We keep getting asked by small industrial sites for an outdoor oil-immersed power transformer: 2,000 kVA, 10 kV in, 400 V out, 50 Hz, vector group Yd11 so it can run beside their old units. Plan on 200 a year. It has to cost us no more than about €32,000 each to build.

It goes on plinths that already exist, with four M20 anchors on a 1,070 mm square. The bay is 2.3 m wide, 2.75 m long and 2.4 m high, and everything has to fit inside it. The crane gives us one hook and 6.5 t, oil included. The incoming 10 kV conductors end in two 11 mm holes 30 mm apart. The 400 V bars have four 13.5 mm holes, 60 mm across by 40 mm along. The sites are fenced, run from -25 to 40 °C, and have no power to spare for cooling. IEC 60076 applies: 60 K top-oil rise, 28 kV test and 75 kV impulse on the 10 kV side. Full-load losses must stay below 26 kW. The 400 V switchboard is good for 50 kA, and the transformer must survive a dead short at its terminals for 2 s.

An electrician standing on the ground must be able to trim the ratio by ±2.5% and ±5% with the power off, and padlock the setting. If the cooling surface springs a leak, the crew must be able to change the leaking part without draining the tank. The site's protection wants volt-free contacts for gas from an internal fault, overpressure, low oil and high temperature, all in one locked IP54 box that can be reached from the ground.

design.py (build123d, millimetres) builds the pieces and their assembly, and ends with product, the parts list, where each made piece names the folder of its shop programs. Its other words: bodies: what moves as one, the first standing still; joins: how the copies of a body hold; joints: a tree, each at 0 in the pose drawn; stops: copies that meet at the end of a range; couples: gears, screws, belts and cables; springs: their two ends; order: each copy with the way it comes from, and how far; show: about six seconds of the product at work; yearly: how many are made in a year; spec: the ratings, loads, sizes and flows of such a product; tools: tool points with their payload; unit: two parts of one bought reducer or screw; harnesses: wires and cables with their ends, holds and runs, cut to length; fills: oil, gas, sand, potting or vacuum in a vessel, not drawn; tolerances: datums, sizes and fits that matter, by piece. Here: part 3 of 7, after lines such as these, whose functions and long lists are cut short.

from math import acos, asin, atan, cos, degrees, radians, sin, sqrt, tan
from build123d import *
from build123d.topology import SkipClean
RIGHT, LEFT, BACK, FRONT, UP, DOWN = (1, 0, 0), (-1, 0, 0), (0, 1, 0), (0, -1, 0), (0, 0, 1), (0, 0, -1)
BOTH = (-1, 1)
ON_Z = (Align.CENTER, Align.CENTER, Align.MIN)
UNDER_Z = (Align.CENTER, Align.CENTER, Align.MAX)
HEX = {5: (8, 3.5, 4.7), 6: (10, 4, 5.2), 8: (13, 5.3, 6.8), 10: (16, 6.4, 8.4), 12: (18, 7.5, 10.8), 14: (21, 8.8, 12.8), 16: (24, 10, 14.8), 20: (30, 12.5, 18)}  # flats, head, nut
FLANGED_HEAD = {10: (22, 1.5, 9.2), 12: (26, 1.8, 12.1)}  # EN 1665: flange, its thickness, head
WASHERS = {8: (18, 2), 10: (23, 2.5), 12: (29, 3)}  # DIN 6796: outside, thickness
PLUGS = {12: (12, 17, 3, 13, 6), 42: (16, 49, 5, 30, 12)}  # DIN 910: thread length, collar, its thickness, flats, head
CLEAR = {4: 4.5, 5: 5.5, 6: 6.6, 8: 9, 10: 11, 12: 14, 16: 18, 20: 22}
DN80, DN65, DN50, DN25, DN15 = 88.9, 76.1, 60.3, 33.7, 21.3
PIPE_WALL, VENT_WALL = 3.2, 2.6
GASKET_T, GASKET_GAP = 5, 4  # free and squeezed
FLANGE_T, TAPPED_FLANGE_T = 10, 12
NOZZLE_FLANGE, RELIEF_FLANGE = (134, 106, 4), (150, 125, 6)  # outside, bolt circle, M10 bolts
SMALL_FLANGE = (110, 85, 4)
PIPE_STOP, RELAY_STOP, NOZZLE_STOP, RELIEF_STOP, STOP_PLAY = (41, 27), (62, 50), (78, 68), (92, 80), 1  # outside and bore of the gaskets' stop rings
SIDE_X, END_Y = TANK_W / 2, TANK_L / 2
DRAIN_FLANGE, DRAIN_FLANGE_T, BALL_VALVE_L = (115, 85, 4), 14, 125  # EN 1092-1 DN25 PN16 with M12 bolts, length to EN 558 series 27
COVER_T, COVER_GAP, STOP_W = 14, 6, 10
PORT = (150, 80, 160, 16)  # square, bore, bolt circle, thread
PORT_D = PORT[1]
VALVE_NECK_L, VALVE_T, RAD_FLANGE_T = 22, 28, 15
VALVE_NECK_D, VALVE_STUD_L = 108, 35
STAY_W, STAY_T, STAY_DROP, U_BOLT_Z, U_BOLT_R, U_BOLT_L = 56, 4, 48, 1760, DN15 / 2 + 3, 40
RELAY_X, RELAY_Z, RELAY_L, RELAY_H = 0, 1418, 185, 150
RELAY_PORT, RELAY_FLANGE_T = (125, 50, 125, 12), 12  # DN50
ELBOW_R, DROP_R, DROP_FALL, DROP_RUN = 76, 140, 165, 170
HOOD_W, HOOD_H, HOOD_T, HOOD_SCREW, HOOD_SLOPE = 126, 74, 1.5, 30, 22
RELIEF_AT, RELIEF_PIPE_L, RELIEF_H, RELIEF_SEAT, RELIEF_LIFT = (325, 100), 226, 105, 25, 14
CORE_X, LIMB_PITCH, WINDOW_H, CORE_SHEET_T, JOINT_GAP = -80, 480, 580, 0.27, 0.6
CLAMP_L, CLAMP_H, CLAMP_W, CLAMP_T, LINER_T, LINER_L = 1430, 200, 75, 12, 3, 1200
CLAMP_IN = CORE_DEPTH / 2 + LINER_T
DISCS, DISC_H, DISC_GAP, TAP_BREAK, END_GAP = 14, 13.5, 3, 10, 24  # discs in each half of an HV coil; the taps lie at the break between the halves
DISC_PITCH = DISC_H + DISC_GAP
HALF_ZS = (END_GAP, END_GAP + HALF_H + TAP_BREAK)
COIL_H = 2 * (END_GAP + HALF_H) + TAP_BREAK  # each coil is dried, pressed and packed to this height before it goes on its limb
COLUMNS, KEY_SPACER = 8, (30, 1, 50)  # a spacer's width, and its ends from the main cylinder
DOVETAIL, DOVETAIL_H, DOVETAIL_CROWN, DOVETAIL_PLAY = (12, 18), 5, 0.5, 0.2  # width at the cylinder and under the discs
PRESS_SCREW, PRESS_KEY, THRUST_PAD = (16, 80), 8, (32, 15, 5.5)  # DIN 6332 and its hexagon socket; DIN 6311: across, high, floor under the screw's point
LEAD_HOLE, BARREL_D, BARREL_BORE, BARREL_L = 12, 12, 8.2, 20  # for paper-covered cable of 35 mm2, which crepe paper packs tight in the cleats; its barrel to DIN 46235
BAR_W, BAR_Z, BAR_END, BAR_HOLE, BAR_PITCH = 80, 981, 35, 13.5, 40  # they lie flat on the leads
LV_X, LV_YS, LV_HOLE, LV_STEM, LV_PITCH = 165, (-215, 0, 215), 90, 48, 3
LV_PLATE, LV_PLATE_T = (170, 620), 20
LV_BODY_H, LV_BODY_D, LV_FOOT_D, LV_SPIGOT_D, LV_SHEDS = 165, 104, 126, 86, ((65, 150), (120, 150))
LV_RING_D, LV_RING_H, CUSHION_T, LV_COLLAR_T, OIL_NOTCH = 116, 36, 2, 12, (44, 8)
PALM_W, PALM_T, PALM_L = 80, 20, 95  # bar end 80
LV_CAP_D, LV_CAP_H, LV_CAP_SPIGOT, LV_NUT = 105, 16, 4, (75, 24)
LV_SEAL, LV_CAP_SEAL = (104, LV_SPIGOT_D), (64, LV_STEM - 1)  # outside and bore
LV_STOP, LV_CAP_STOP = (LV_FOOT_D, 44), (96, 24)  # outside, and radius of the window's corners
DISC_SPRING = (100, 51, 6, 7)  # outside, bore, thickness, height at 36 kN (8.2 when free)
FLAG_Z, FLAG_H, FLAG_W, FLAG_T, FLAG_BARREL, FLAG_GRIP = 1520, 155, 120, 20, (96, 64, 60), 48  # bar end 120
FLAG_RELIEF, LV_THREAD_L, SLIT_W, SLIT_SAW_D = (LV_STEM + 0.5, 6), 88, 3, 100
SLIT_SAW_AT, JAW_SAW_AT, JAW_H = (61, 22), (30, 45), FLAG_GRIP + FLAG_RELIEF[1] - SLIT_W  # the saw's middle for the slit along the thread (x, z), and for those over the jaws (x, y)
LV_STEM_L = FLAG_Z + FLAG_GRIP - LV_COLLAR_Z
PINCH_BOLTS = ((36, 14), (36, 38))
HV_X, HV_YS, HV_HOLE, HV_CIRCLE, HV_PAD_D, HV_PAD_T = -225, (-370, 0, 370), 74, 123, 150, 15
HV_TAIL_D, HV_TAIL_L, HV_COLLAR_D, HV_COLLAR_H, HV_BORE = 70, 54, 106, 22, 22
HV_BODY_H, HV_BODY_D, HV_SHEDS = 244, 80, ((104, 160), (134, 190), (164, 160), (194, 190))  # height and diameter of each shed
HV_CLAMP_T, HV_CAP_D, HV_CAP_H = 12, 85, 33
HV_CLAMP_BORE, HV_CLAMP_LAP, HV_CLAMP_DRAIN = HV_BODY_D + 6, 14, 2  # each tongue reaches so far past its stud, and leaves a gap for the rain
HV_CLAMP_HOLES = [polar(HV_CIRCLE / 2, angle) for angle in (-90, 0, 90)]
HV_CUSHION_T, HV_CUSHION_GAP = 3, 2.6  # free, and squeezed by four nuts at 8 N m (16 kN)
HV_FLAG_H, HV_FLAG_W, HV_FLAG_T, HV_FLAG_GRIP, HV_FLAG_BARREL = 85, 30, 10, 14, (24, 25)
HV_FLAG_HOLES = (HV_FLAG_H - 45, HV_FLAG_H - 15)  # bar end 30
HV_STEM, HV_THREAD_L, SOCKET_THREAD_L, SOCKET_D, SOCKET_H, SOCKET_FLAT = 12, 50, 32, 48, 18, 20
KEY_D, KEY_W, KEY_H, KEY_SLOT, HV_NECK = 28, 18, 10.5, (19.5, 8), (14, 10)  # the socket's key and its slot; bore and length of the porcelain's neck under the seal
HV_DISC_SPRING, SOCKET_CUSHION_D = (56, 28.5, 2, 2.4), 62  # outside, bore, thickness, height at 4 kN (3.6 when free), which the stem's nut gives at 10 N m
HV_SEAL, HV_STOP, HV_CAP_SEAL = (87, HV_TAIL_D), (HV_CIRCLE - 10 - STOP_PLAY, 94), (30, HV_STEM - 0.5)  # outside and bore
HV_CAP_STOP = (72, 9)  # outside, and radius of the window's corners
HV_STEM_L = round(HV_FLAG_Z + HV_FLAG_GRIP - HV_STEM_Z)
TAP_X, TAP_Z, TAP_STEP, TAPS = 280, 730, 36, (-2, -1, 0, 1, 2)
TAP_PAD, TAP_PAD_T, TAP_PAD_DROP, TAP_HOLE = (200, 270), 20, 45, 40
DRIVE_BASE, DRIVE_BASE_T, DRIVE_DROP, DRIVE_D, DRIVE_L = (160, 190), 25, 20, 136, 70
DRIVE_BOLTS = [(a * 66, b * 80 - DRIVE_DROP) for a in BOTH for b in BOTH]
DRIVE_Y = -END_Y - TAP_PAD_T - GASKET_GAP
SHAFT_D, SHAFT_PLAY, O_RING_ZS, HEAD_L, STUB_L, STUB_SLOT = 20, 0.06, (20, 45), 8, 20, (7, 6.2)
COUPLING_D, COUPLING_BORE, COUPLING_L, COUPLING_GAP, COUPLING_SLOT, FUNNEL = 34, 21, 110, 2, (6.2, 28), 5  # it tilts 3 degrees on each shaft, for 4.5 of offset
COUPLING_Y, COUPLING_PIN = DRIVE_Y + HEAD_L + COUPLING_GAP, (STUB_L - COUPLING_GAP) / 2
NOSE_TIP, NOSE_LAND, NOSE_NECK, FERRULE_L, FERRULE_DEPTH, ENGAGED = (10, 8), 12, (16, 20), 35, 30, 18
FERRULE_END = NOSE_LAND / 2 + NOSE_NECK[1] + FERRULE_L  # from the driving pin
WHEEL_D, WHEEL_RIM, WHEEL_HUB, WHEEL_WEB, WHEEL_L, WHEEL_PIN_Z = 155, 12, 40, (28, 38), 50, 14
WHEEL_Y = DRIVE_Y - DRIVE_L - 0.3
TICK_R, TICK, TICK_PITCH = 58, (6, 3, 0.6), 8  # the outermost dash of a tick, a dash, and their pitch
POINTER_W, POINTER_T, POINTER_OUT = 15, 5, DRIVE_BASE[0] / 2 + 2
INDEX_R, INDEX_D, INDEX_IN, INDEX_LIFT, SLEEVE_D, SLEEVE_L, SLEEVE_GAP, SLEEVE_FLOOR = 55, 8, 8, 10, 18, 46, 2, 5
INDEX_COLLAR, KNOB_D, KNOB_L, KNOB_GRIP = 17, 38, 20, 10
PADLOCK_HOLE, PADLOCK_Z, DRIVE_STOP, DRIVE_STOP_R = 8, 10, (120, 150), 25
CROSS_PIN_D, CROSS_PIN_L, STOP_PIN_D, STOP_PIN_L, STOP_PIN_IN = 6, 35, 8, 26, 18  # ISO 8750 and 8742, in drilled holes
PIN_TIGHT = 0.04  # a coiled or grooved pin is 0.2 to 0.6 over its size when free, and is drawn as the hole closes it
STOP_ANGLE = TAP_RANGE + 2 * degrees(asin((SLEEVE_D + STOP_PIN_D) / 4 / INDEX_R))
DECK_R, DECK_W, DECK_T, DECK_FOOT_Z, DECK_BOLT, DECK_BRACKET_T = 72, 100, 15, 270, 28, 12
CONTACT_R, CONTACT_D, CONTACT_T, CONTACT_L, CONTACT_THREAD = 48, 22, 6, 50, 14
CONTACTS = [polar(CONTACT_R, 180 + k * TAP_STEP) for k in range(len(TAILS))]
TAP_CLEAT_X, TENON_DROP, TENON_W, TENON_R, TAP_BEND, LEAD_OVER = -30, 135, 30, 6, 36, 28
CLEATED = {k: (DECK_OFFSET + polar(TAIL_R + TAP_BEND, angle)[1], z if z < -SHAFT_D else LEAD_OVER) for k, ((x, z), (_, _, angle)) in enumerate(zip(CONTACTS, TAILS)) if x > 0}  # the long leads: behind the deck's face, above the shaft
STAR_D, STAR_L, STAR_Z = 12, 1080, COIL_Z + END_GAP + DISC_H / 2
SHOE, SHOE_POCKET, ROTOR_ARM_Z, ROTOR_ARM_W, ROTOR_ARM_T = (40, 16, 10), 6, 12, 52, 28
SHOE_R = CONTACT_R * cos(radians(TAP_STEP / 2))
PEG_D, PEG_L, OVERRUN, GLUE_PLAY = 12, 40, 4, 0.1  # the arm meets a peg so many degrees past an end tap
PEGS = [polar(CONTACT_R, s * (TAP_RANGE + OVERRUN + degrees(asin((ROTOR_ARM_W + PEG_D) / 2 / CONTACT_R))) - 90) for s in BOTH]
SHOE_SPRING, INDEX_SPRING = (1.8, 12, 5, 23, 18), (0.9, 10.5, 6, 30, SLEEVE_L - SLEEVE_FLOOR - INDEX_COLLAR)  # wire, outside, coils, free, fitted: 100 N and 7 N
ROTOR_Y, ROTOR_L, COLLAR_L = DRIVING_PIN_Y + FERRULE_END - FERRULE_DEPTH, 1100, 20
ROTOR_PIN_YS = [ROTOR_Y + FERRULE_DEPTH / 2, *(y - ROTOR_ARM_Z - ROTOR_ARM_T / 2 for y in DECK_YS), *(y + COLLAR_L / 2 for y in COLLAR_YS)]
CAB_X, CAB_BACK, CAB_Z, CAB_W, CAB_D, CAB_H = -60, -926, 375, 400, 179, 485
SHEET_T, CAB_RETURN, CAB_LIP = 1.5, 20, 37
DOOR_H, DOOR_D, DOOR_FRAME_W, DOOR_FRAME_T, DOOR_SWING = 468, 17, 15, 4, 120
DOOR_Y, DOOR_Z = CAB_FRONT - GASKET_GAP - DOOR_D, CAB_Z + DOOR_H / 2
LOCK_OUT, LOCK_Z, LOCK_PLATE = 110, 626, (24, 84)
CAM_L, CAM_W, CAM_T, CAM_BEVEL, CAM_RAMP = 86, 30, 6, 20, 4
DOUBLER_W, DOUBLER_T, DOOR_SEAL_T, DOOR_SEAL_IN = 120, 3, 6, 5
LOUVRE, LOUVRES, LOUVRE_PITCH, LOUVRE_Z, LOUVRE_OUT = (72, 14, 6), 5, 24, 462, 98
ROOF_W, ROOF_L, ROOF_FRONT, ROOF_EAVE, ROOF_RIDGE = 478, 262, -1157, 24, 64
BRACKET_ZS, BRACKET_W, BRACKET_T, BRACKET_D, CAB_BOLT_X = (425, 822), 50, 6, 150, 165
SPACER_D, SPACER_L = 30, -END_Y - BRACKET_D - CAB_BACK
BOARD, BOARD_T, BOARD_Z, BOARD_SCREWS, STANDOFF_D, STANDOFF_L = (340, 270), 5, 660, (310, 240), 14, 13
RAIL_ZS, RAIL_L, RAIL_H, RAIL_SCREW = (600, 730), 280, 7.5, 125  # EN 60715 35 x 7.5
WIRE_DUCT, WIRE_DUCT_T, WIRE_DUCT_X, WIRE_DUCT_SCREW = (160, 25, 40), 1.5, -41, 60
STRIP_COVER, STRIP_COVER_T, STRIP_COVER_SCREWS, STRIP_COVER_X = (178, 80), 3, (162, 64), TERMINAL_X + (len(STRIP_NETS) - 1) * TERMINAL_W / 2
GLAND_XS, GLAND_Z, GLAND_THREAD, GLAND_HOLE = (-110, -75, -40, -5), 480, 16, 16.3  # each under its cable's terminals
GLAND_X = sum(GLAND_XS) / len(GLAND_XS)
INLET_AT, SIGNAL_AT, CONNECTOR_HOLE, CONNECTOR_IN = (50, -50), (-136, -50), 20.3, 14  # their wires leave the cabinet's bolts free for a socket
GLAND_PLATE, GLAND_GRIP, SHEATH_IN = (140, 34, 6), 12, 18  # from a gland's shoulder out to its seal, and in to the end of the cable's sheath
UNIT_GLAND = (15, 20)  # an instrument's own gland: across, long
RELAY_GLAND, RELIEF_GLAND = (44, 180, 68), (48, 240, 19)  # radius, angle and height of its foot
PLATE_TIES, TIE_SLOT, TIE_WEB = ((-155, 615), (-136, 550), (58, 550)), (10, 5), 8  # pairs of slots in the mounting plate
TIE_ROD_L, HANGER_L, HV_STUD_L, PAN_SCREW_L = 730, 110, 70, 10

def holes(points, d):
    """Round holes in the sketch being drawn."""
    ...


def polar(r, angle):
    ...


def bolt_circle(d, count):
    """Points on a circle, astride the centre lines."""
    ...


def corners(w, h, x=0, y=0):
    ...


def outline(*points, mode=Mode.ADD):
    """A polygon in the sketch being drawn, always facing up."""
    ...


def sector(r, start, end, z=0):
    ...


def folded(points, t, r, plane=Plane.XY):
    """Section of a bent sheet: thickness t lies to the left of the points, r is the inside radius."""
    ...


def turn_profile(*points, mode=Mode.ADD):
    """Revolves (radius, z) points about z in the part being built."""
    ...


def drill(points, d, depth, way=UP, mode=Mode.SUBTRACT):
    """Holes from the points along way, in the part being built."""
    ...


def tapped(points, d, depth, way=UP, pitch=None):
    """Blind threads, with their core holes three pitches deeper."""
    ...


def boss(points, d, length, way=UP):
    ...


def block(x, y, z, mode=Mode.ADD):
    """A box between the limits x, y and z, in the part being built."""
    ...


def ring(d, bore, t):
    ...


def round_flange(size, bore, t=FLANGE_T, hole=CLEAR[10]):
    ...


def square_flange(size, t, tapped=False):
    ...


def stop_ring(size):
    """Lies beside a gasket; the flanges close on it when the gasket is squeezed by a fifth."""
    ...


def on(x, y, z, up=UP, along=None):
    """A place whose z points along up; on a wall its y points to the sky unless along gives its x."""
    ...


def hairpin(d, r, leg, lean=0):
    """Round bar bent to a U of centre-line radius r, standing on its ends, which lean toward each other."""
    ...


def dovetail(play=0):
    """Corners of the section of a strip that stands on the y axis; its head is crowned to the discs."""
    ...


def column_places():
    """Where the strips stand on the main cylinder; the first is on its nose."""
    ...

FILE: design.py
# ================================================================ Bushings


def porcelain(foot, bore, body_d, height, sheds):
    """Turned insulator: the foot's (radius, z) points, then a body with rounded sheds."""
    r = body_d / 2
    ribs = [point for z, d in sheds for point in ((r, z), (d / 2, z - 4), (d / 2, z + 4), (r, z + 18))]
    with BuildPart() as p:
        with BuildSketch(Plane.XZ) as s:
            outline((bore / 2, foot[0][1]), *foot, *ribs, (r, height), (bore / 2, height))
            fillet([v for v in s.vertices() if v.Y > foot[-1][1] + 1 and v.X > bore / 2 + 1], 3.5)
        revolve(axis=Axis.Z)
    return p.part


def make_hv_porcelain():
    """The slot across its tail takes the socket's key, and lets the oil up the bore, which is bled by slackening the stem's nut."""
    tail, collar = HV_TAIL_D / 2, HV_COLLAR_D / 2
    foot = [(tail - 4, -HV_TAIL_L), (tail, 4 - HV_TAIL_L), (tail, 0), (collar, 0), (collar, HV_COLLAR_H), (HV_BODY_D / 2, HV_COLLAR_H)]
    body = porcelain(foot, HV_NECK[0], HV_BODY_D, HV_BODY_H, HV_SHEDS)
    with BuildPart() as p:
        add(body)
        drill([(0, 0, -HV_TAIL_L)], HV_BORE, HV_TAIL_L + HV_BODY_H - HV_NECK[1])
        with Locations((0, 0, -HV_TAIL_L)):
            Box(2 * HV_TAIL_D, *KEY_SLOT, align=ON_Z, mode=Mode.SUBTRACT)
    return p.part


def make_hv_clamp_half():
    """Goes in under the sheds from the side. Its tongues lap those of a second half that lies upside down, and the studs through the laps make one ring of the two."""
    r, bore = HV_PAD_D / 2, HV_CLAMP_BORE
    with BuildPart() as p:
        with BuildSketch():
            Circle(r)
            with Locations((-HV_CLAMP_LAP, 0)):
                Rectangle(HV_PAD_D, 2 * HV_PAD_D, align=(Align.MIN, Align.CENTER), mode=Mode.INTERSECT)
            SlotCenterPoint((-r, 0), (0, 0), bore, mode=Mode.SUBTRACT)
            holes(HV_CLAMP_HOLES, CLEAR[10])
        extrude(amount=HV_CLAMP_T / 2, both=True)
        block((-r, HV_CLAMP_LAP + HV_CLAMP_DRAIN), (-HV_PAD_D, HV_PAD_D), (0, HV_CLAMP_T), Mode.SUBTRACT)
    return p.part


def make_hv_cushion():
    """Weatherproof rubber of 80 Shore A, stretched over the porcelain's collar."""
    return ring(HV_COLLAR_D, HV_CLAMP_BORE, HV_CUSHION_T)


def make_hv_stem():
    """Rod with a thread at each end."""
    with BuildPart() as p:
        Cylinder(HV_STEM / 2, HV_STEM_L, align=ON_Z)
        chamfer(p.edges().filter_by(GeomType.CIRCLE), 1.2)
    return p.part


def make_stem_tube():
    """Wound paper, glued on the stem, which centres it in the porcelain and screens it from the cover's edge."""
    return ring(HV_BORE - 1, HV_STEM + GLUE_PLAY, HV_TAIL_L + HV_BODY_H - HV_NECK[1] - 2 * KEY_SLOT[1])


def make_hv_socket():
    """Rounded collar on the stem's lower end: its key centres the disc spring and holds the stem against a spanner, and the line lead's lug is bolted to its flat."""
    top = SOCKET_H / 2
    with BuildPart() as p:
        Cylinder(SOCKET_D / 2, SOCKET_H)
        fillet(p.edges().filter_by(GeomType.CIRCLE), 3)
        with BuildSketch(Plane.XY.offset(top)):
            Circle(KEY_D / 2)
            Rectangle(2 * KEY_D, KEY_W, mode=Mode.INTERSECT)
        extrude(amount=KEY_H)
        block((-SOCKET_D, SOCKET_D), (-SOCKET_D, -SOCKET_FLAT), (-top, top), Mode.SUBTRACT)
        drill([(0, 0, -top)], HV_STEM, SOCKET_H + KEY_H)
        drill([(0, -SOCKET_FLAT, 0)], 8, SOCKET_FLAT, BACK)
    return p.part


def make_socket_cushion():
    return ring(SOCKET_CUSHION_D, KEY_D + 0.5, CUSHION_T)


def make_hv_cap():
    r = HV_CAP_D / 2
    with BuildPart() as p:
        turn_profile((6.25, 0), (r, 0), (r, 10), (r - 5, 20), (r - 8, HV_CAP_H - 6), (r - 14, HV_CAP_H), (6.25, HV_CAP_H))
    return p.part


def make_hv_terminal():
    """Is turned to face the line and locked there by a nut of its own, clear of the nut that clamps the bushing."""
    thick, high = HV_FLAG_BARREL
    with BuildPart() as p:
        Box(HV_FLAG_W, thick, high, align=ON_Z)
        Box(HV_FLAG_W, HV_FLAG_T, HV_FLAG_H, align=ON_Z)
        fillet(p.edges().filter_by(Axis.Y).group_by(Axis.Z)[-1], 6)
        tapped([(0, 0, 0)], HV_STEM, HV_FLAG_GRIP + 3)
        drill([(0, -HV_FLAG_T / 2, z) for z in HV_FLAG_HOLES], CLEAR[10], HV_FLAG_T, BACK)
    return p.part


def make_hv_gasket():
    return ring(*HV_SEAL, GASKET_T)


def seal_stop(size, seal):
    """Hard fibre round a bushing's seal, which sets its squeeze and carries the clamping force; the flats of its window centre it, and the rubber spreads into the corners."""
    (outside, corner), across = size, seal[0] + STOP_PLAY
    with BuildPart() as p:
        with BuildSketch():
            Circle(outside / 2)
            RectangleRounded(across, across, corner, mode=Mode.SUBTRACT)
        extrude(amount=GASKET_GAP)
    return p.part


def make_hv_stop_ring():
    """The pad's studs centre it."""
    return stop_ring(HV_STOP)


def make_hv_cap_gasket():
    """Stretched on the stem."""
    return ring(*HV_CAP_SEAL, GASKET_T)


def make_hv_cap_stop_ring():
    return seal_stop(HV_CAP_STOP, HV_CAP_SEAL)


def make_lv_porcelain():
    spigot, foot = LV_SPIGOT_D / 2, LV_FOOT_D / 2
    return porcelain([(spigot, -LV_PLATE_T), (spigot, 0), (foot, 0), (foot, 22), (LV_BODY_D / 2, 32)], LV_STEM + 2, LV_BODY_D, LV_BODY_H, LV_SHEDS)


def make_lv_inner_porcelain():
    with BuildPart() as p:
        Cylinder(LV_RING_D / 2, LV_RING_H, align=ON_Z)
        fillet(p.edges().filter_by(GeomType.CIRCLE), 3)
        drill([(0, 0, 0)], LV_STEM + 2, LV_RING_H)
    return p.part


def make_lv_cushion():
    return ring(LV_RING_D - 6, LV_STEM + 0.4, CUSHION_T)


def make_collar_cushion():
    """Its notches let the oil past the collar and up the stem."""
    plain = make_lv_cushion()
    with BuildPart() as p:
        add(plain)
        with BuildSketch():
            with PolarLocations(LV_STEM / 2, 3):
                SlotOverall(*OIL_NOTCH)
        extrude(amount=CUSHION_T, mode=Mode.SUBTRACT)
    return p.part


def make_lv_stem():
    top, end = LV_STEM_L, -LV_COLLAR_T - PALM_L
    with BuildPart() as p:
        turn_profile((0, end), (PALM_W / 2, end), (PALM_W / 2, 0), (LV_STEM / 2, 0), (LV_STEM / 2, top - 2), (LV_STEM / 2 - 2, top), (0, top))
        for x in ((PALM_T / 2, PALM_W), (-PALM_W, -PALM_T / 2)):
            block(x, (-PALM_W, PALM_W), (end, -LV_COLLAR_T), Mode.SUBTRACT)
        drill([(-PALM_T / 2, y, z) for y, z in corners(BAR_PITCH, BAR_PITCH, 0, end + BAR_PITCH)], BAR_HOLE, PALM_T, RIGHT)
    return p.part

def make_lv_cap():
    """Its spigot centres the spring washer."""
    r, bore, spigot, top = LV_CAP_D / 2, LV_STEM / 2 + 0.25, DISC_SPRING[1] / 2 - 0.2, LV_CAP_H + LV_CAP_SPIGOT
    with BuildPart() as p:
        turn_profile((bore, 0), (r, 0), (r, LV_CAP_H - 2), (r - 2, LV_CAP_H), (spigot, LV_CAP_H), (spigot, top), (bore, top))
    return p.part


def make_lv_flag():
    """Four-hole palm on a threaded barrel. A slit along the whole thread and two across it leave two jaws free of the roof, which two bolts pinch on the stem."""
    w, d, h = FLAG_BARREL
    with BuildPart() as p:
        Box(w, d, h, align=ON_Z)
        with BuildSketch(Plane.XZ):
            outline((0, h), (w / 2, h), (w / 2, h + 5), (FLAG_W / 2, h + 20), (FLAG_W / 2, FLAG_H), (0, FLAG_H))
            fillet(vertices().group_by(Axis.Y)[1], 12)
            mirror(about=Plane.YZ)
        extrude(amount=FLAG_T / 2, both=True)
        drill([(0, 0, 0)], LV_STEM, FLAG_GRIP)
        drill([(0, 0, FLAG_GRIP)], *FLAG_RELIEF)
        drill([(SLIT_SAW_AT[0], -SLIT_W / 2, SLIT_SAW_AT[1])], SLIT_SAW_D, SLIT_W, BACK)
        drill([(JAW_SAW_AT[0], s * JAW_SAW_AT[1], JAW_H) for s in BOTH], SLIT_SAW_D, SLIT_W)
        drill([(x, -d / 2, z) for x, z in PINCH_BOLTS], CLEAR[10], d, BACK)
        drill([(x, -FLAG_T / 2, z) for x, z in corners(FLAG_W / 2, BAR_PITCH, 0, FLAG_H - BAR_PITCH)], BAR_HOLE, FLAG_T, BACK)
    return p.part


def make_lv_gasket():
    return ring(*LV_SEAL, GASKET_T)


def make_lv_stop_ring():
    return seal_stop(LV_STOP, LV_SEAL)


def make_lv_cap_gasket():
    """Stretched on the stem."""
    return ring(*LV_CAP_SEAL, GASKET_T)


def make_lv_cap_stop_ring():
    return seal_stop(LV_CAP_STOP, LV_CAP_SEAL)


# ================================================================ Tap changer


def make_deck_bracket():
    root = CORE_X + CLAMP_IN + CLAMP_T - TAP_X
    with BuildPart() as p:
        with BuildSketch():
            outline((root, -110), (root + CLAMP_W, -110), (DECK_W / 2, -35), (DECK_W / 2, 35), (root, 35))
            holes([(s * DECK_BOLT, 0) for s in BOTH], 12)
        extrude(amount=DECK_BRACKET_T)
    return p.part


def make_tap_deck():
    drop = TAP_Z - DECK_FOOT_Z
    with BuildPart() as p:
        with BuildSketch() as s:
            Circle(DECK_R)
            Rectangle(DECK_W, drop + 35, align=(Align.CENTER, Align.MAX))
            fillet([v for v in s.vertices() if v.Y < -1], 10)
            holes([(0, 0)], SHAFT_D + 0.2)
            holes(CONTACTS, CONTACT_THREAD + 0.2)
            holes(PEGS, PEG_D + GLUE_PLAY)
            holes([(0, STAR_Z - TAP_Z)], STAR_D + GLUE_PLAY)
            with Locations((TAP_CLEAT_X, -TENON_DROP)):  # mortise
                SlotCenterToCenter(TENON_W + 2 * TENON_R, DECK_T + 0.2, rotation=90, mode=Mode.SUBTRACT)
            holes([(s * DECK_BOLT, -drop) for s in BOTH], CLEAR[12])
        extrude(amount=-DECK_T)
    return p.part


def make_tap_cleat():
    """Arm on a tenon in the deck, which passes under the three short tap leads and carries the three long ones; x runs back from the deck's face."""
    edge, (low, high) = 15, (s * TENON_W / 2 - TENON_DROP for s in BOTH)
    (first, _), _, (last, top) = CLEATED.values()
    tenon = [(DECK_T, high + edge), (DECK_T, high), (0, high), (0, low), (DECK_T, low), (DECK_T, low - edge)]
    with BuildPart() as p:
        with BuildSketch() as s:
            outline(*tenon, (last + edge, low - edge), (last + edge, top + edge), (first - edge, top + edge), (first - edge, high + edge))
            fillet([v for v in s.vertices() if v.X > DECK_T + 1 or v.X > 1 and low - 1 < v.Y < high + 1], TENON_R)
            holes(CLEATED.values(), LEAD_HOLE)
        extrude(amount=DECK_T / 2, both=True)
    return p.part


def make_contact_stud():
    """Contact head, threaded shank, and a barrel in which the tap lead is crimped and then soldered."""
    head, r, barrel, neck = CONTACT_D / 2, CONTACT_THREAD / 2, BARREL_D / 2, BARREL_L - CONTACT_L
    with BuildPart() as p:
        turn_profile((0, -CONTACT_L), (barrel, -CONTACT_L), (barrel, neck), (r, neck + 1), (r, 0), (head, 0), (head, CONTACT_T - 1), (head - 1.5, CONTACT_T), (0, CONTACT_T))
        drill([(0, 0, -CONTACT_L)], BARREL_BORE, BARREL_L - 2)
    return p.part


def make_star_rod():
    """Runs through the three decks; the coils' lower ends are brazed to it."""
    return ring(STAR_D, 0, STAR_L)


def make_stop_peg():
    """Keeps the shoes on their studs while the drive is out."""
    return ring(PEG_D, 0, PEG_L)


def make_contact_shoe():
    """Bridges two studs, and so joins the halves of its coil."""
    with BuildPart() as p:
        with BuildSketch():
            RectangleRounded(*SHOE[:2], 4)
        extrude(amount=SHOE[2])
        chamfer(p.edges().group_by(Axis.Z)[0], 1)
    return p.part


def make_rotor_arm():
    with BuildPart() as p:
        with BuildSketch():
            SlotCenterPoint((0, -SHOE_R / 2), (0, 0), ROTOR_ARM_W)
            holes([(0, 0)], SHAFT_D + 0.1)
        extrude(amount=ROTOR_ARM_T)
        with BuildSketch():
            with Locations((0, -SHOE_R)):
                RectangleRounded(SHOE[0] + 0.3, SHOE[1] + 0.3, 4)
        extrude(amount=SHOE_POCKET, mode=Mode.SUBTRACT)
        drill([(0, -SHOE_R, 0)], SHOE_SPRING[1] + 1, CONTACT_T + SHOE[2] + SHOE_SPRING[-1] - ROTOR_ARM_Z)
        drill([(-COUPLING_D, 0, ROTOR_ARM_T / 2)], CROSS_PIN_D, 2 * COUPLING_D, RIGHT)
    return p.part


def coil_spring(wire, outside, coils, free, fitted):
    return ring(outside, outside - 2 * wire, fitted)


def make_contact_spring():
    return coil_spring(*SHOE_SPRING)


def make_rotor_shaft():
    with BuildPart() as p:
        Cylinder(SHAFT_D / 2, ROTOR_L, align=ON_Z)
        drill([(-SHAFT_D, 0, y - ROTOR_Y) for y in ROTOR_PIN_YS], CROSS_PIN_D, 2 * SHAFT_D, RIGHT)
    return p.part


def make_rotor_nose():
    """Ferrule, glued and pinned on the shaft; its cone finds the coupling's funnel, and the coupling tilts on its short land."""
    (tip, cone), (neck, neck_l), land, r, ferrule = NOSE_TIP, NOSE_NECK, NOSE_LAND / 2, SHAFT_D / 2, COUPLING_D / 2
    with BuildPart() as p:
        turn_profile(
            (0, -land - cone), (tip / 2, -land - cone), (r, -land), (r, land), (neck / 2, land), (neck / 2, land + neck_l), (ferrule, land + neck_l), (ferrule, FERRULE_END), (0, FERRULE_END),
        )
        drill([(0, 0, FERRULE_END)], SHAFT_D + 2 * GLUE_PLAY, FERRULE_DEPTH, DOWN)
        drill([(-COUPLING_D, 0, z) for z in (0, FERRULE_END - FERRULE_DEPTH / 2)], CROSS_PIN_D, 2 * COUPLING_D, RIGHT)
    return p.part


def make_coupling_sleeve():
    """Double joint between tank wall and active part. Its slotted end slips off the rotor, so the drive pulls out before the active part is lifted."""
    r, bore = COUPLING_D / 2, COUPLING_BORE / 2
    with BuildPart() as p:
        turn_profile((bore, 0), (r, 0), (r, COUPLING_L), (bore + FUNNEL, COUPLING_L), (bore, COUPLING_L - FUNNEL))
        with Locations((0, 0, COUPLING_L)):
            Box(2 * COUPLING_D, *COUPLING_SLOT, align=UNDER_Z, mode=Mode.SUBTRACT)
        drill([(-COUPLING_D, 0, COUPLING_PIN)], CROSS_PIN_D, 2 * COUPLING_D, RIGHT)
    return p.part


def make_thrust_collar():
    with BuildPart() as p:
        Cylinder(COUPLING_D / 2 + 1, COLLAR_L, align=ON_Z)
        drill([(0, 0, 0)], SHAFT_D + 0.1, COLLAR_L)
        drill([(-COUPLING_D, 0, COLLAR_L / 2)], CROSS_PIN_D, 2 * COUPLING_D, RIGHT)
    return p.part


def on_index_circle(angle):
    return polar(INDEX_R, angle)


def make_drive_housing():
    with BuildPart() as p:
        with BuildSketch():
            with Locations((0, -DRIVE_DROP)):
                RectangleRounded(*DRIVE_BASE, 10)
            holes(DRIVE_BOLTS, CLEAR[10])
        extrude(amount=DRIVE_BASE_T)
        Cylinder(DRIVE_D / 2, DRIVE_L, align=ON_Z)
        r = SHAFT_D / 2
        turn_profile((0, 0), (r + 1, 0), (r, tan(radians(60))), (r, DRIVE_L), (0, DRIVE_L), mode=Mode.SUBTRACT)  # with a lead-in for the O-rings
        drill([(*on_index_circle(k * TAP_STEP), DRIVE_L) for k in TAPS], INDEX_D + 0.2, INDEX_IN + 4, DOWN)
        drill([(*on_index_circle(s * STOP_ANGLE), DRIVE_L) for s in BOTH], STOP_PIN_D, STOP_PIN_IN + 1, DOWN)
    return p.part


def make_drive_shaft():
    """The coupling's pin rocks in the slot of its stub."""
    r, head, groove, top = (SHAFT_D - SHAFT_PLAY) / 2, COUPLING_D / 2, SHAFT_D / 2 - 2, DRIVE_L + WHEEL_WEB[1] + 8
    end = -HEAD_L - STUB_L
    grooves = [point for z in O_RING_ZS for point in ((r, z - 1.7), (groove, z - 1.7), (groove, z + 1.7), (r, z + 1.7))]
    with BuildPart() as p:
        turn_profile((0, end), (r, end), (r, -HEAD_L), (head, -HEAD_L), (head, 0), (r, 0), *grooves, (r, top - 1), (r - 1, top), (0, top))
        with BuildSketch(Plane.YZ):
            with Locations((0, end + COUPLING_PIN)):
                SlotOverall(*STUB_SLOT, rotation=90)
        extrude(amount=SHAFT_D, both=True, mode=Mode.SUBTRACT)
        drill([(-SHAFT_D, 0, DRIVE_Y - WHEEL_Y + WHEEL_PIN_Z)], CROSS_PIN_D, 2 * SHAFT_D, RIGHT)
    return p.part


def make_tap_handwheel():
    """Dished disc with a rounded rim; the tick at the pointer has as many dashes as the number of the tap that is set."""
    r, dish, (back, face), hub = WHEEL_D / 2, WHEEL_D / 2 - WHEEL_RIM, WHEEL_WEB, WHEEL_HUB / 2
    with BuildPart() as p:
        with BuildSketch(Plane.XZ) as s:
            outline((0, 0), (hub, 0), (hub, back), (r + back - face, back), (r, face), (r, WHEEL_L), (dish, WHEEL_L), (dish, face), (0, face))
            fillet(s.vertices().group_by(Axis.Y)[-1], WHEEL_RIM / 2 - 1)
            fillet([s.vertices().sort_by_distance(root)[0] for root in ((hub, back), (dish, face))], 2)
        revolve(axis=Axis.Z)
        drill([(0, 0, 0)], SHAFT_D, WHEEL_L)
        drill([(INDEX_R, 0, 0)], 16, WHEEL_L)
        drill([(-WHEEL_HUB, 0, WHEEL_PIN_Z)], CROSS_PIN_D, 2 * WHEEL_HUB, RIGHT)
        with BuildSketch(Plane.XY.offset(face)):
            with Locations(*[Rot(0, 0, tap * TAP_STEP) * Pos(dash * TICK_PITCH - TICK_R, 0) for k, tap in enumerate(TAPS) for dash in range(k + 1)]):
                SlotOverall(*TICK[:2])
        extrude(amount=-TICK[2], mode=Mode.SUBTRACT)
    return p.part


def make_tap_pointer():
    """Stands on the pad beside the wheel's rim."""
    length = WHEEL_L - END_Y - TAP_PAD_T - WHEEL_Y
    with BuildPart() as p:
        with BuildSketch():
            outline((0, 0), (POINTER_W, 0), (POINTER_W, length - POINTER_W), (POINTER_T, length), (0, length))
        extrude(amount=POINTER_T / 2, both=True)
    return p.part


def make_index_sleeve():
    """Screws into the wheel from behind, M16 x 1.5 with thread lock, until its cross hole lies along the rim. A padlock passes only when the pin is home in a tap."""
    shoulder = WHEEL_WEB[0] - SLEEVE_GAP
    with BuildPart() as p:
        turn_profile((0, 0), (SLEEVE_D / 2, 0), (SLEEVE_D / 2, shoulder), (7, shoulder), (7, shoulder + 2.5), (8, shoulder + 2.5), (8, SLEEVE_L - 1), (7, SLEEVE_L), (0, SLEEVE_L))
        drill([(0, 0, 0)], 11.5, SLEEVE_L - SLEEVE_FLOOR)
        drill([(0, 0, 0)], 6.1, SLEEVE_L)
        drill([(0, -SLEEVE_D, PADLOCK_Z)], PADLOCK_HOLE, 2 * SLEEVE_D, BACK)
    return p.part


def make_index_pin():
    r, tip, shoulder, top = INDEX_D / 2, -SLEEVE_GAP - INDEX_IN, SLEEVE_L - SLEEVE_FLOOR - INDEX_LIFT, SLEEVE_L + KNOB_GRIP
    with BuildPart() as p:
        turn_profile((0, tip), (r - 1, tip), (r, tip + 1), (r, 0), (5.7, 0), (5.7, INDEX_COLLAR), (r, INDEX_COLLAR), (r, shoulder), (3, shoulder), (3, top - 0.7), (2.3, top), (0, top))
        drill([(0, -SLEEVE_D, PADLOCK_Z)], PADLOCK_HOLE, 2 * SLEEVE_D, BACK)
    return p.part


def make_index_spring():
    return coil_spring(*INDEX_SPRING)


def make_index_knob():
    """Screwed on the pin with thread lock."""
    with BuildPart() as p:
        turn_profile((0, 0), (8, 0), (8, KNOB_L / 2), (KNOB_D / 2, KNOB_L / 2), (KNOB_D / 2, KNOB_L), (0, KNOB_L))
        fillet(p.edges().filter_by(GeomType.CIRCLE).group_by(SortBy.RADIUS)[-1], 3)
        tapped([(0, 0, 0)], 6, KNOB_GRIP + 2)
    return p.part


def make_drive_gasket():
    with BuildPart() as p:
        with BuildSketch():
            with Locations((0, -DRIVE_DROP)):
                RectangleRounded(*DRIVE_BASE, 10)
                RectangleRounded(*(v + STOP_PLAY for v in DRIVE_STOP), DRIVE_STOP_R, mode=Mode.SUBTRACT)
            holes(DRIVE_BOLTS, CLEAR[10])
        extrude(amount=GASKET_T)
    return p.part


def make_drive_stop_frame():
    with BuildPart() as p:
        with BuildSketch():
            with Locations((0, -DRIVE_DROP)):
                RectangleRounded(*DRIVE_STOP, DRIVE_STOP_R)
                RectangleRounded(*(v - 2 * STOP_W for v in DRIVE_STOP), DRIVE_STOP_R - STOP_W, mode=Mode.SUBTRACT)
        extrude(amount=GASKET_GAP)
    return p.part


# ================================================================ Cabinet


def louvre(z):
    """All that lies under a louvre's hood; it is open along -y."""
    length, width, high = LOUVRE
    with BuildPart() as p:
        with BuildSketch(Plane.XZ):
            outline((-length / 2, z), (length / 2, z), (length / 2 - high, z + high), (high - length / 2, z + high))
        extrude(amount=width / 2, both=True)
        with BuildSketch(Plane.YZ):
            outline((-width / 2, z), (width / 2, z), (-width / 2, z + high))
        extrude(amount=length, both=True, mode=Mode.INTERSECT)
    return p.part


def make_cabinet_shell():
    """Back and sides with their returns, folded from one sheet."""
    w, lip = CAB_W / 2, CAB_W / 2 - CAB_RETURN
    hood, slot = louvre(0), louvre(-SHEET_T)
    with BuildPart() as p:
        extrude(folded([(lip, -CAB_D), (w, -CAB_D), (w, 0), (-w, 0), (-w, -CAB_D), (-lip, -CAB_D)], SHEET_T, SHEET_T), CAB_H)
        with Locations(*[on(s * w, -LOUVRE_OUT, LOUVRE_Z - CAB_Z + k * LOUVRE_PITCH, (s, 0, 0)) for s in BOTH for k in range(LOUVRES)]):
            add(hood)
            add(slot, mode=Mode.SUBTRACT)
        drill([(s * CAB_BOLT_X, 0, z - CAB_Z) for s in BOTH for z in BRACKET_ZS], CLEAR[8], SHEET_T, FRONT)
        drill([(x, 0, GLAND_Z - CAB_Z) for x in GLAND_XS], GLAND_HOLE, SHEET_T, FRONT)
    return p.part


def make_cabinet_ceiling():
    """It has the lip that the door seals on."""
    w, depth = CAB_W / 2 - SHEET_T, CAB_D - 3 * SHEET_T
    with BuildPart() as p:
        with BuildSketch() as s:
            outline((-w, -SHEET_T), (w, -SHEET_T), (w, -depth), (-w, -depth))
            chamfer(s.vertices().group_by(Axis.Y)[-1], SHEET_T)
        extrude(amount=SHEET_T)
        extrude(folded([(-CAB_D, CAB_LIP), (-CAB_D, 0), (-CAB_D / 2, 0)], SHEET_T, SHEET_T, Plane.YZ), CAB_W / 2 - CAB_RETURN, both=True)
    return p.part


def make_cabinet_floor():
    plain = make_cabinet_ceiling()
    with BuildPart() as p:
        add(plain)
        drill([(*INLET_AT, 0), (*SIGNAL_AT, 0)], CONNECTOR_HOLE, SHEET_T)
    return p.part


def make_cabinet_door():
    w, h, depth, bend = CAB_W / 2, DOOR_H / 2, DOOR_D - DOOR_FRAME_T, 2 * SHEET_T
    with BuildPart() as p:
        for plane, half, along in ((Plane.XZ, w, h), (Plane.YZ, h, w)):
            extrude(folded([(half, -depth), (half, 0), (-half, 0), (-half, -depth)], SHEET_T, SHEET_T, plane), along - bend, both=True)
        drill([(LOCK_OUT, LOCK_Z - DOOR_Z, 0)], GLAND_HOLE, SHEET_T, DOWN)
    return p.part


def make_door_frame():
    """Stiffens the door's rim and presses on the seal."""
    with BuildPart() as p:
        with BuildSketch():
            RectangleRounded(CAB_W, DOOR_H, 2 * SHEET_T)
            RectangleRounded(CAB_W - 2 * DOOR_FRAME_W, DOOR_H - 2 * DOOR_FRAME_W, 2 * SHEET_T, mode=Mode.SUBTRACT)
        extrude(amount=DOOR_FRAME_T)
    return p.part


def make_door_seal():
    """Extra-soft sponge, ASTM D1056 grade 2A0 (15 kPa at most), of square section; about 90 N at the lock squeeze it by a third."""
    outside = [v - 2 * DOOR_SEAL_IN for v in (CAB_W, DOOR_H)]
    with BuildPart() as p:
        with BuildSketch():
            RectangleRounded(*outside, DOOR_SEAL_T + 3)
            RectangleRounded(*(v - 2 * DOOR_SEAL_T for v in outside), 3, mode=Mode.SUBTRACT)
        extrude(amount=DOOR_SEAL_T)
    return p.part


def make_lock_doubler():
    """Spreads the long cam's moment into the door's skin."""
    with BuildPart() as p:
        with BuildSketch():
            RectangleRounded(DOUBLER_W, DOUBLER_W, 20)
            holes([(0, 0)], GLAND_HOLE + 0.7)
        extrude(amount=DOUBLER_T)
    return p.part


def make_lock_cam():
    """Its bevelled tip and edges draw the door onto the seal."""
    half, slope = CAM_W / 2, tan(radians(CAM_BEVEL))
    run, beyond = CAM_RAMP / slope, CAM_RAMP + half * slope
    with BuildPart() as p:
        with BuildSketch():
            SlotCenterPoint(((CAM_L - half) / 2, 0), (0, 0), CAM_W)
            Rectangle(7.1, 7.1, mode=Mode.SUBTRACT)
        extrude(amount=CAM_T)
        with BuildSketch(Plane.YZ):
            outline((half - run, 0), (CAM_W, beyond), (-CAM_W, beyond), (run - half, 0))
        extrude(amount=2 * CAM_L, both=True, mode=Mode.INTERSECT)
        with BuildSketch(Plane.XZ):
            outline((CAM_L - run, 0), (CAM_L + half, 0), (CAM_L + half, beyond))
        extrude(amount=CAM_W, both=True, mode=Mode.SUBTRACT)
    return p.part


def roof_line():
    w = ROOF_W / 2
    return [(w, 0), (w, ROOF_EAVE), (0, ROOF_RIDGE), (-w, ROOF_EAVE), (-w, 0)]


def make_cabinet_roof():
    with BuildPart() as p:
        extrude(folded(roof_line(), SHEET_T, SHEET_T, Plane.XZ), ROOF_L / 2 - SHEET_T, both=True)
    return p.part


def make_roof_gable():
    with BuildPart() as p:
        with BuildSketch() as s:
            outline(*roof_line())
            fillet([v for v in s.vertices() if v.Y > 1], 2 * SHEET_T)
        extrude(amount=SHEET_T)
    return p.part


def make_roof_soffit():
    with BuildPart() as p:
        with BuildSketch():
            Rectangle(ROOF_W, ROOF_L)
            with Locations((0, CAB_BACK - CAB_D / 2 - ROOF_FRONT - ROOF_L / 2)):
                RectangleRounded(CAB_W - 2 * CAB_RETURN, CAB_D - 2 * CAB_RETURN, 5, mode=Mode.SUBTRACT)
        extrude(amount=SHEET_T)
    return p.part


def make_gland_plate():
    """Welded inside the cabinet's back and tapped, so that the glands seal on the sheet and pull on the plate."""
    with BuildPart() as p:
        with BuildSketch():
            RectangleRounded(*GLAND_PLATE[:2], 5)
            holes([(x - GLAND_X, 0) for x in GLAND_XS], GLAND_THREAD)
        extrude(amount=GLAND_PLATE[2])
    return p.part


def make_cabinet_spacer():
    return ring(SPACER_D, CLEAR[8], SPACER_L)


def make_plate_standoff():
    return ring(STANDOFF_D, 5, STANDOFF_L)


def make_mounting_plate():
    """A cable tie goes round the web between each pair of slots."""
    with BuildPart() as p:
        with BuildSketch():
            RectangleRounded(*BOARD, 5)
            holes(corners(*BOARD_SCREWS), CLEAR[6])
            holes([(s * RAIL_SCREW, z - BOARD_Z) for s in BOTH for z in RAIL_ZS], 5)
            holes([(WIRE_DUCT_X + s * WIRE_DUCT_SCREW, 0) for s in BOTH], 5)
            holes(corners(*STRIP_COVER_SCREWS, STRIP_COVER_X, RAIL_ZS[0] - BOARD_Z), 5)
            with Locations(*[(x + s * (TIE_WEB + TIE_SLOT[1]) / 2, z - BOARD_Z) for x, z in PLATE_TIES for s in BOTH]):
                SlotOverall(*TIE_SLOT, rotation=90, mode=Mode.SUBTRACT)
        extrude(amount=BOARD_T)
    return p.part


def make_strip_cover():
    """Keeps fingers off the terminals, which stay live with the breaker off. Its print says: remove only with the transformer off and both plugs pulled."""
    with BuildPart() as p:
        with BuildSketch():
            RectangleRounded(*STRIP_COVER, 5)
            holes(corners(*STRIP_COVER_SCREWS), CLEAR[5])
        extrude(amount=STRIP_COVER_T)
    return p.part


# ================================================================ Bought parts


def hexagon(flats, height, z=0):
    with BuildSketch(Plane.XY.offset(z), mode=Mode.PRIVATE) as s:
        RegularPolygon(flats / 2, 6, major_radius=False)
    extrude(s.sketch, height)


def make_bolt(d, length):
    with BuildPart() as p:
        hexagon(*HEX[d][:2])
        Cylinder(d / 2, length, align=UNDER_Z)
    return p.part


def make_flange_bolt(d, length):
    """Its flange spreads the preload on wood and laminate."""
    flange_d, flange_t, head = FLANGED_HEAD[d]
    with BuildPart() as p:
        hexagon(HEX[d][0], head)
        Cylinder(flange_d / 2, flange_t, align=ON_Z)
        Cylinder(d / 2, length, align=UNDER_Z)
    return p.part


def make_nut(d, flats=None, height=None):
    with BuildPart() as p:
        hexagon(flats or HEX[d][0], height or HEX[d][2])
        drill([(0, 0, 0)], d, 2 * d)
    return p.part


def make_rod(d, length):
    with BuildPart() as p:
        Cylinder(d / 2, length, align=UNDER_Z)
    return p.part


def make_pan_screw(length=PAN_SCREW_L):
    with BuildPart() as p:
        turn_profile((0, -length), (2.5, -length), (2.5, 0), (4.75, 0), (4.75, 1.7), (3, 3.7), (0, 3.7))
    return p.part


def make_sprung_nut(d):
    washer_d, washer_t = WASHERS[d]
    with BuildPart() as p:
        Cylinder(washer_d / 2, washer_t, align=ON_Z)
        hexagon(*HEX[d][::2], washer_t)
        drill([(0, 0, 0)], d, washer_t + HEX[d][2])
        drill([(0, 0, 0)], d + 1, washer_t)
    return p.part


def make_pressing_screw():
    """Four press each coil against the tie rods, at 20 N m (6.5 kN) each, and are tightened again after drying; they back off 8 and take up 30. The point turns in its pad."""
    (d, length), (pad_d, pad_h, floor) = PRESS_SCREW, THRUST_PAD
    with BuildPart() as p:
        turn_profile((0, 0), (pad_d / 2, 0), (pad_d / 2, pad_h / 2), (d / 2 + 3, pad_h), (d / 2, pad_h), (d / 2, floor + length), (0, floor + length))
        with BuildSketch(Plane.XY.offset(floor + length)):
            RegularPolygon(PRESS_KEY / 2, 6, major_radius=False)
        extrude(amount=-PRESS_KEY, mode=Mode.SUBTRACT)
    return p.part


def make_sprung_bolt(d, length):
    washer_d, washer_t = WASHERS[d]
    with BuildPart() as p:
        Cylinder(washer_d / 2, washer_t, align=ON_Z)
        hexagon(*HEX[d][:2], washer_t)
        Cylinder(d / 2, length - washer_t, align=UNDER_Z)
    return p.part


def make_key_spacers():
    """Punched spacers, threaded on the dovetail strips and drawn down disc by disc. They slide on the strips, and so follow the discs as the coil is pressed."""
    width, start, end = KEY_SPACER
    levels = [0, *(z + k * DISC_PITCH + face for z in HALF_ZS for k in range(DISCS) for face in (0, DISC_H)), COIL_H]
    with BuildSketch() as spacer:
        outline((start, -width / 2), (end, -width / 2), (end, width / 2), (start, width / 2))
        outline(*dovetail(DOVETAIL_PLAY), mode=Mode.SUBTRACT)
    with BuildPart() as column:
        for low, high in zip(levels[::2], levels[1::2]):
            with BuildSketch(Plane.XY.offset(low)):
                add(spacer.sketch)
            extrude(amount=high - low)
    with BuildPart() as p:
        with Locations(*column_places()):
            add(column.part)
    return p.part


def make_disc_spring(outside, bore, t, height):
    """Keeps a bushing clamped when its stem is hot."""
    with BuildPart() as p:
        turn_profile((bore / 2, height - t), (outside / 2 - 2, 0), (outside / 2, 0), (outside / 2, t), (bore / 2 + 2, height), (bore / 2, height))
    return p.part


def make_coiled_pin(d, length):
    with BuildPart() as p:
        Cylinder((d + PIN_TIGHT) / 2, length, align=ON_Z)
        chamfer(p.edges().filter_by(GeomType.CIRCLE), d / 12)
        drill([(0, 0, 0)], 0.6 * d, length)
    return p.part


def make_driving_pin():
    """Its grooved middle bites in the shaft, and its plain ends slide in the drive's slot."""
    with BuildPart() as p:
        Cylinder(CROSS_PIN_D / 2, CROSS_PIN_L, align=ON_Z)
        chamfer(p.edges().filter_by(GeomType.CIRCLE), CROSS_PIN_D / 12)
        boss([(0, 0, CROSS_PIN_L / 3)], CROSS_PIN_D + PIN_TIGHT, CROSS_PIN_L / 3)
    return p.part


def make_shaft_o_ring():
    with BuildPart() as p:
        Torus(SHAFT_D / 2 - 1, 1.25)
    return p.part


def make_screw_plug(d):
    length, collar_d, collar_t, flats, head = PLUGS[d]
    with BuildPart() as p:
        turn_profile((0, -length), (d / 2, -length), (d / 2, 0), (collar_d / 2, 0), (collar_d / 2, collar_t), (0, collar_t))
        hexagon(flats, head, collar_t)
    return p.part


def make_u_bolt():
    return hairpin(6, U_BOLT_R, U_BOLT_L)


def make_pipe_elbow():
    with BuildPart() as p:
        with BuildSketch(Plane.XZ):
            with Locations((ELBOW_R, 0)):
                Circle(DN50 / 2)
                Circle(DN50 / 2 - PIPE_WALL, mode=Mode.SUBTRACT)
        revolve(axis=Axis.Z, revolution_arc=90)
    return p.part


def stop_lug(r, z, height, swing=0):
    """A lug on a spindle along z or, with a swing, the recess in which it turns."""
    extrude(sector(r + bool(swing) * 0.2, min(swing, 0) - 15, max(swing, 0) + 15, z), height, dir=UP, mode=Mode.SUBTRACT if swing else Mode.ADD)


def butterfly_body(size, seals):
    """Tapped body with a gasket's groove on those sides of y: the oil runs along y, the spindle along z."""
    side, bore = size[:2]
    plate = square_flange(size, VALVE_T, tapped=True)
    with BuildPart() as p:
        with Locations(on(0, VALVE_T / 2, 0, FRONT)):
            add(plate)
        with BuildSketch(*[on(0, s * VALVE_T / 2, 0, (0, -s, 0)) for s in seals]):
            Circle(bore / 2 + 20)
            holes([(0, 0)], bore + 8)
        extrude(amount=GASKET_GAP, mode=Mode.SUBTRACT)
        boss([(0, 0, side / 2)], VALVE_T - 2, 12)
        drill([(0, 0, -bore / 2 - 10)], 12.1, side)
        stop_lug(11, side / 2 + 6, 6, 90)
    return p.part

def make_radiator_valve_body():
    """Its neck is welded to the tank, so that it holds the oil while the radiator is off its studs."""
    body = butterfly_body(PORT, [-1])
    with BuildPart() as p:
        add(body)
        boss([(0, VALVE_T / 2, 0)], VALVE_NECK_D, VALVE_NECK_L, BACK)
        drill([(0, VALVE_T / 2, 0)], PORT_D, VALVE_NECK_L, BACK)
        boss([(x, VALVE_T / 2, z) for x, z in bolt_circle(PORT[2], 4)], PORT[3], VALVE_T + VALVE_STUD_L, FRONT)
    return p.part


def make_relay_valve_body():
    """Conservator and relay each have bolts of their own in its lugs, so that the relay comes out behind the shut valve."""
    return butterfly_body(RELAY_PORT, BOTH)


def make_butterfly_disc(size):
    side, bore = size[:2]
    with BuildPart() as p:
        boss([(-2, 0, 0)], bore - 0.3, 4, RIGHT)
        boss([(0, 0, -bore / 2 - 10)], 12, (side + bore) / 2 + 23)
        stop_lug(11, side / 2 + 7, 6)
        with BuildSketch(Plane.XY.offset(side / 2 + 12.1)):
            SlotCenterPoint((0, -22), (0, 0), 24)
        extrude(amount=6)
    return p.part


def make_drain_valve_body():
    """The oil runs along y, the stem along z."""
    flange = round_flange(DRAIN_FLANGE, 0, DRAIN_FLANGE_T, 12)
    with BuildPart() as p:
        with Locations(*[on(0, s * BALL_VALVE_L / 2, 0, (0, -s, 0)) for s in BOTH]):
            add(flange)
        boss([(0, -BALL_VALVE_L / 2, 0)], 54, BALL_VALVE_L, BACK)
        boss([(0, 0, 0)], 28, 60)
        boss([(0, BALL_VALVE_L / 4, 0)], 12, 45, LEFT)  # sampling nipple and its cap
        boss([(-45, BALL_VALVE_L / 4, 0)], 18, 14, LEFT)
        Sphere(21, mode=Mode.SUBTRACT)
        drill([(0, -BALL_VALVE_L / 2, 0)], 25, BALL_VALVE_L, BACK)
        drill([(0, 0, 0)], 12.1, 60)
        stop_lug(11, 54, 6, 90)
    return p.part


def make_drain_valve_ball():
    with BuildPart() as p:
        Sphere(20.9, rotation=(0, 0, 90))
        drill([(-25, 0, 0)], 25, 50, RIGHT)
        boss([(0, 0, 18)], 12, 44)
        stop_lug(11, 55, 6)
        with BuildSketch(Plane.XY.offset(60.1)):
            SlotCenterPoint((48, 0), (0, 0), 24)
        extrude(amount=5)
    return p.part


def unit_gland(r, angle, z):
    """An instrument's own cable gland, which stands out from the radius r, in the part being built."""
    d, length = UNIT_GLAND
    boss([(*polar(r + length, angle), z)], d, length + d / 2, (*polar(-1, angle), 0))


def make_gas_relay():
    flange, half = square_flange(RELAY_PORT, RELAY_FLANGE_T), RELAY_L / 2
    with BuildPart() as p:
        with Locations(*[on(0, s * half, 0, (0, -s, 0)) for s in BOTH]):
            add(flange)
        boss([(0, -half, 0)], 68, RELAY_L, BACK)
        boss([(0, 0, -55)], 76, 125)
        block((-48, 48), (-48, 48), (66, 76))
        block((-42, 42), (-42, 42), (76, RELAY_H))
        boss([(-42, 0, 30)], 36, 84, RIGHT)  # sight glasses
        boss([(0, 0, -55)], 16, 12, DOWN)  # test plug
        unit_gland(*RELAY_GLAND)
        drill([(0, -half, 0)], RELAY_PORT[1], RELAY_L, BACK)
        drill([(0, 0, -48)], 64, 114)
        drill([(s * HOOD_SCREW, 0, RELAY_H) for s in BOTH], 5, 12, DOWN)
    return p.part


def make_relief_valve_body():
    flange = round_flange(RELIEF_FLANGE, 0)
    with BuildPart() as p:
        add(flange)
        Cylinder(48, RELIEF_H, align=ON_Z)
        chamfer(p.edges().group_by(Axis.Z)[-1], 10)
        drill([(0, 0, 0)], 50, RELIEF_SEAT)
        drill([(0, 0, RELIEF_SEAT)], 80, RELIEF_LIFT + 6)
        drill([(0, 0, 0)], 10.1, RELIEF_H - 8)
        with Locations((0, 0, RELIEF_SEAT)):  # outlets
            with PolarLocations(44, 6):
                Box(20, 26, RELIEF_LIFT, align=ON_Z, mode=Mode.SUBTRACT)
        drill([(s * HOOD_SCREW, 0, RELIEF_H) for s in BOTH], 5, 12, DOWN)
        unit_gland(*RELIEF_GLAND)
    return p.part


def make_relief_valve_disc():
    with BuildPart() as p:
        turn_profile((0, 0), (33, 0), (33, 6), (5, 6), (5, 55), (0, 55))
    return p.part


def make_breather():
    flange = round_flange(SMALL_FLANGE, 0)
    with BuildPart() as p:
        with Locations((0, 0, -FLANGE_T)):
            add(flange)
        turn_profile((0, -10), (30, -10), (30, -32), (38, -36), (38, -78), (55, -78), (55, -88), (34, -88), (34, -122), (0, -122))
        boss([(x, y, -95) for x, y in bolt_circle(94, 4)], 13, 26)
        drill([(0, 0, -38)], 70, 46, DOWN)  # gel chamber
        drill([(0, 0, 0)], 20, 110, DOWN)
        drill([(-34, 0, -100)], 8, 68, RIGHT)  # inlets of the oil cup
    return p.part


def dial_ticks(r, z, count, sweep_angle):
    with Locations((0, 0, z)):
        with PolarLocations(r, count, 90 - sweep_angle / 2, sweep_angle, endpoint=True):
            Box(r / 2.5, 3, 1, mode=Mode.SUBTRACT)
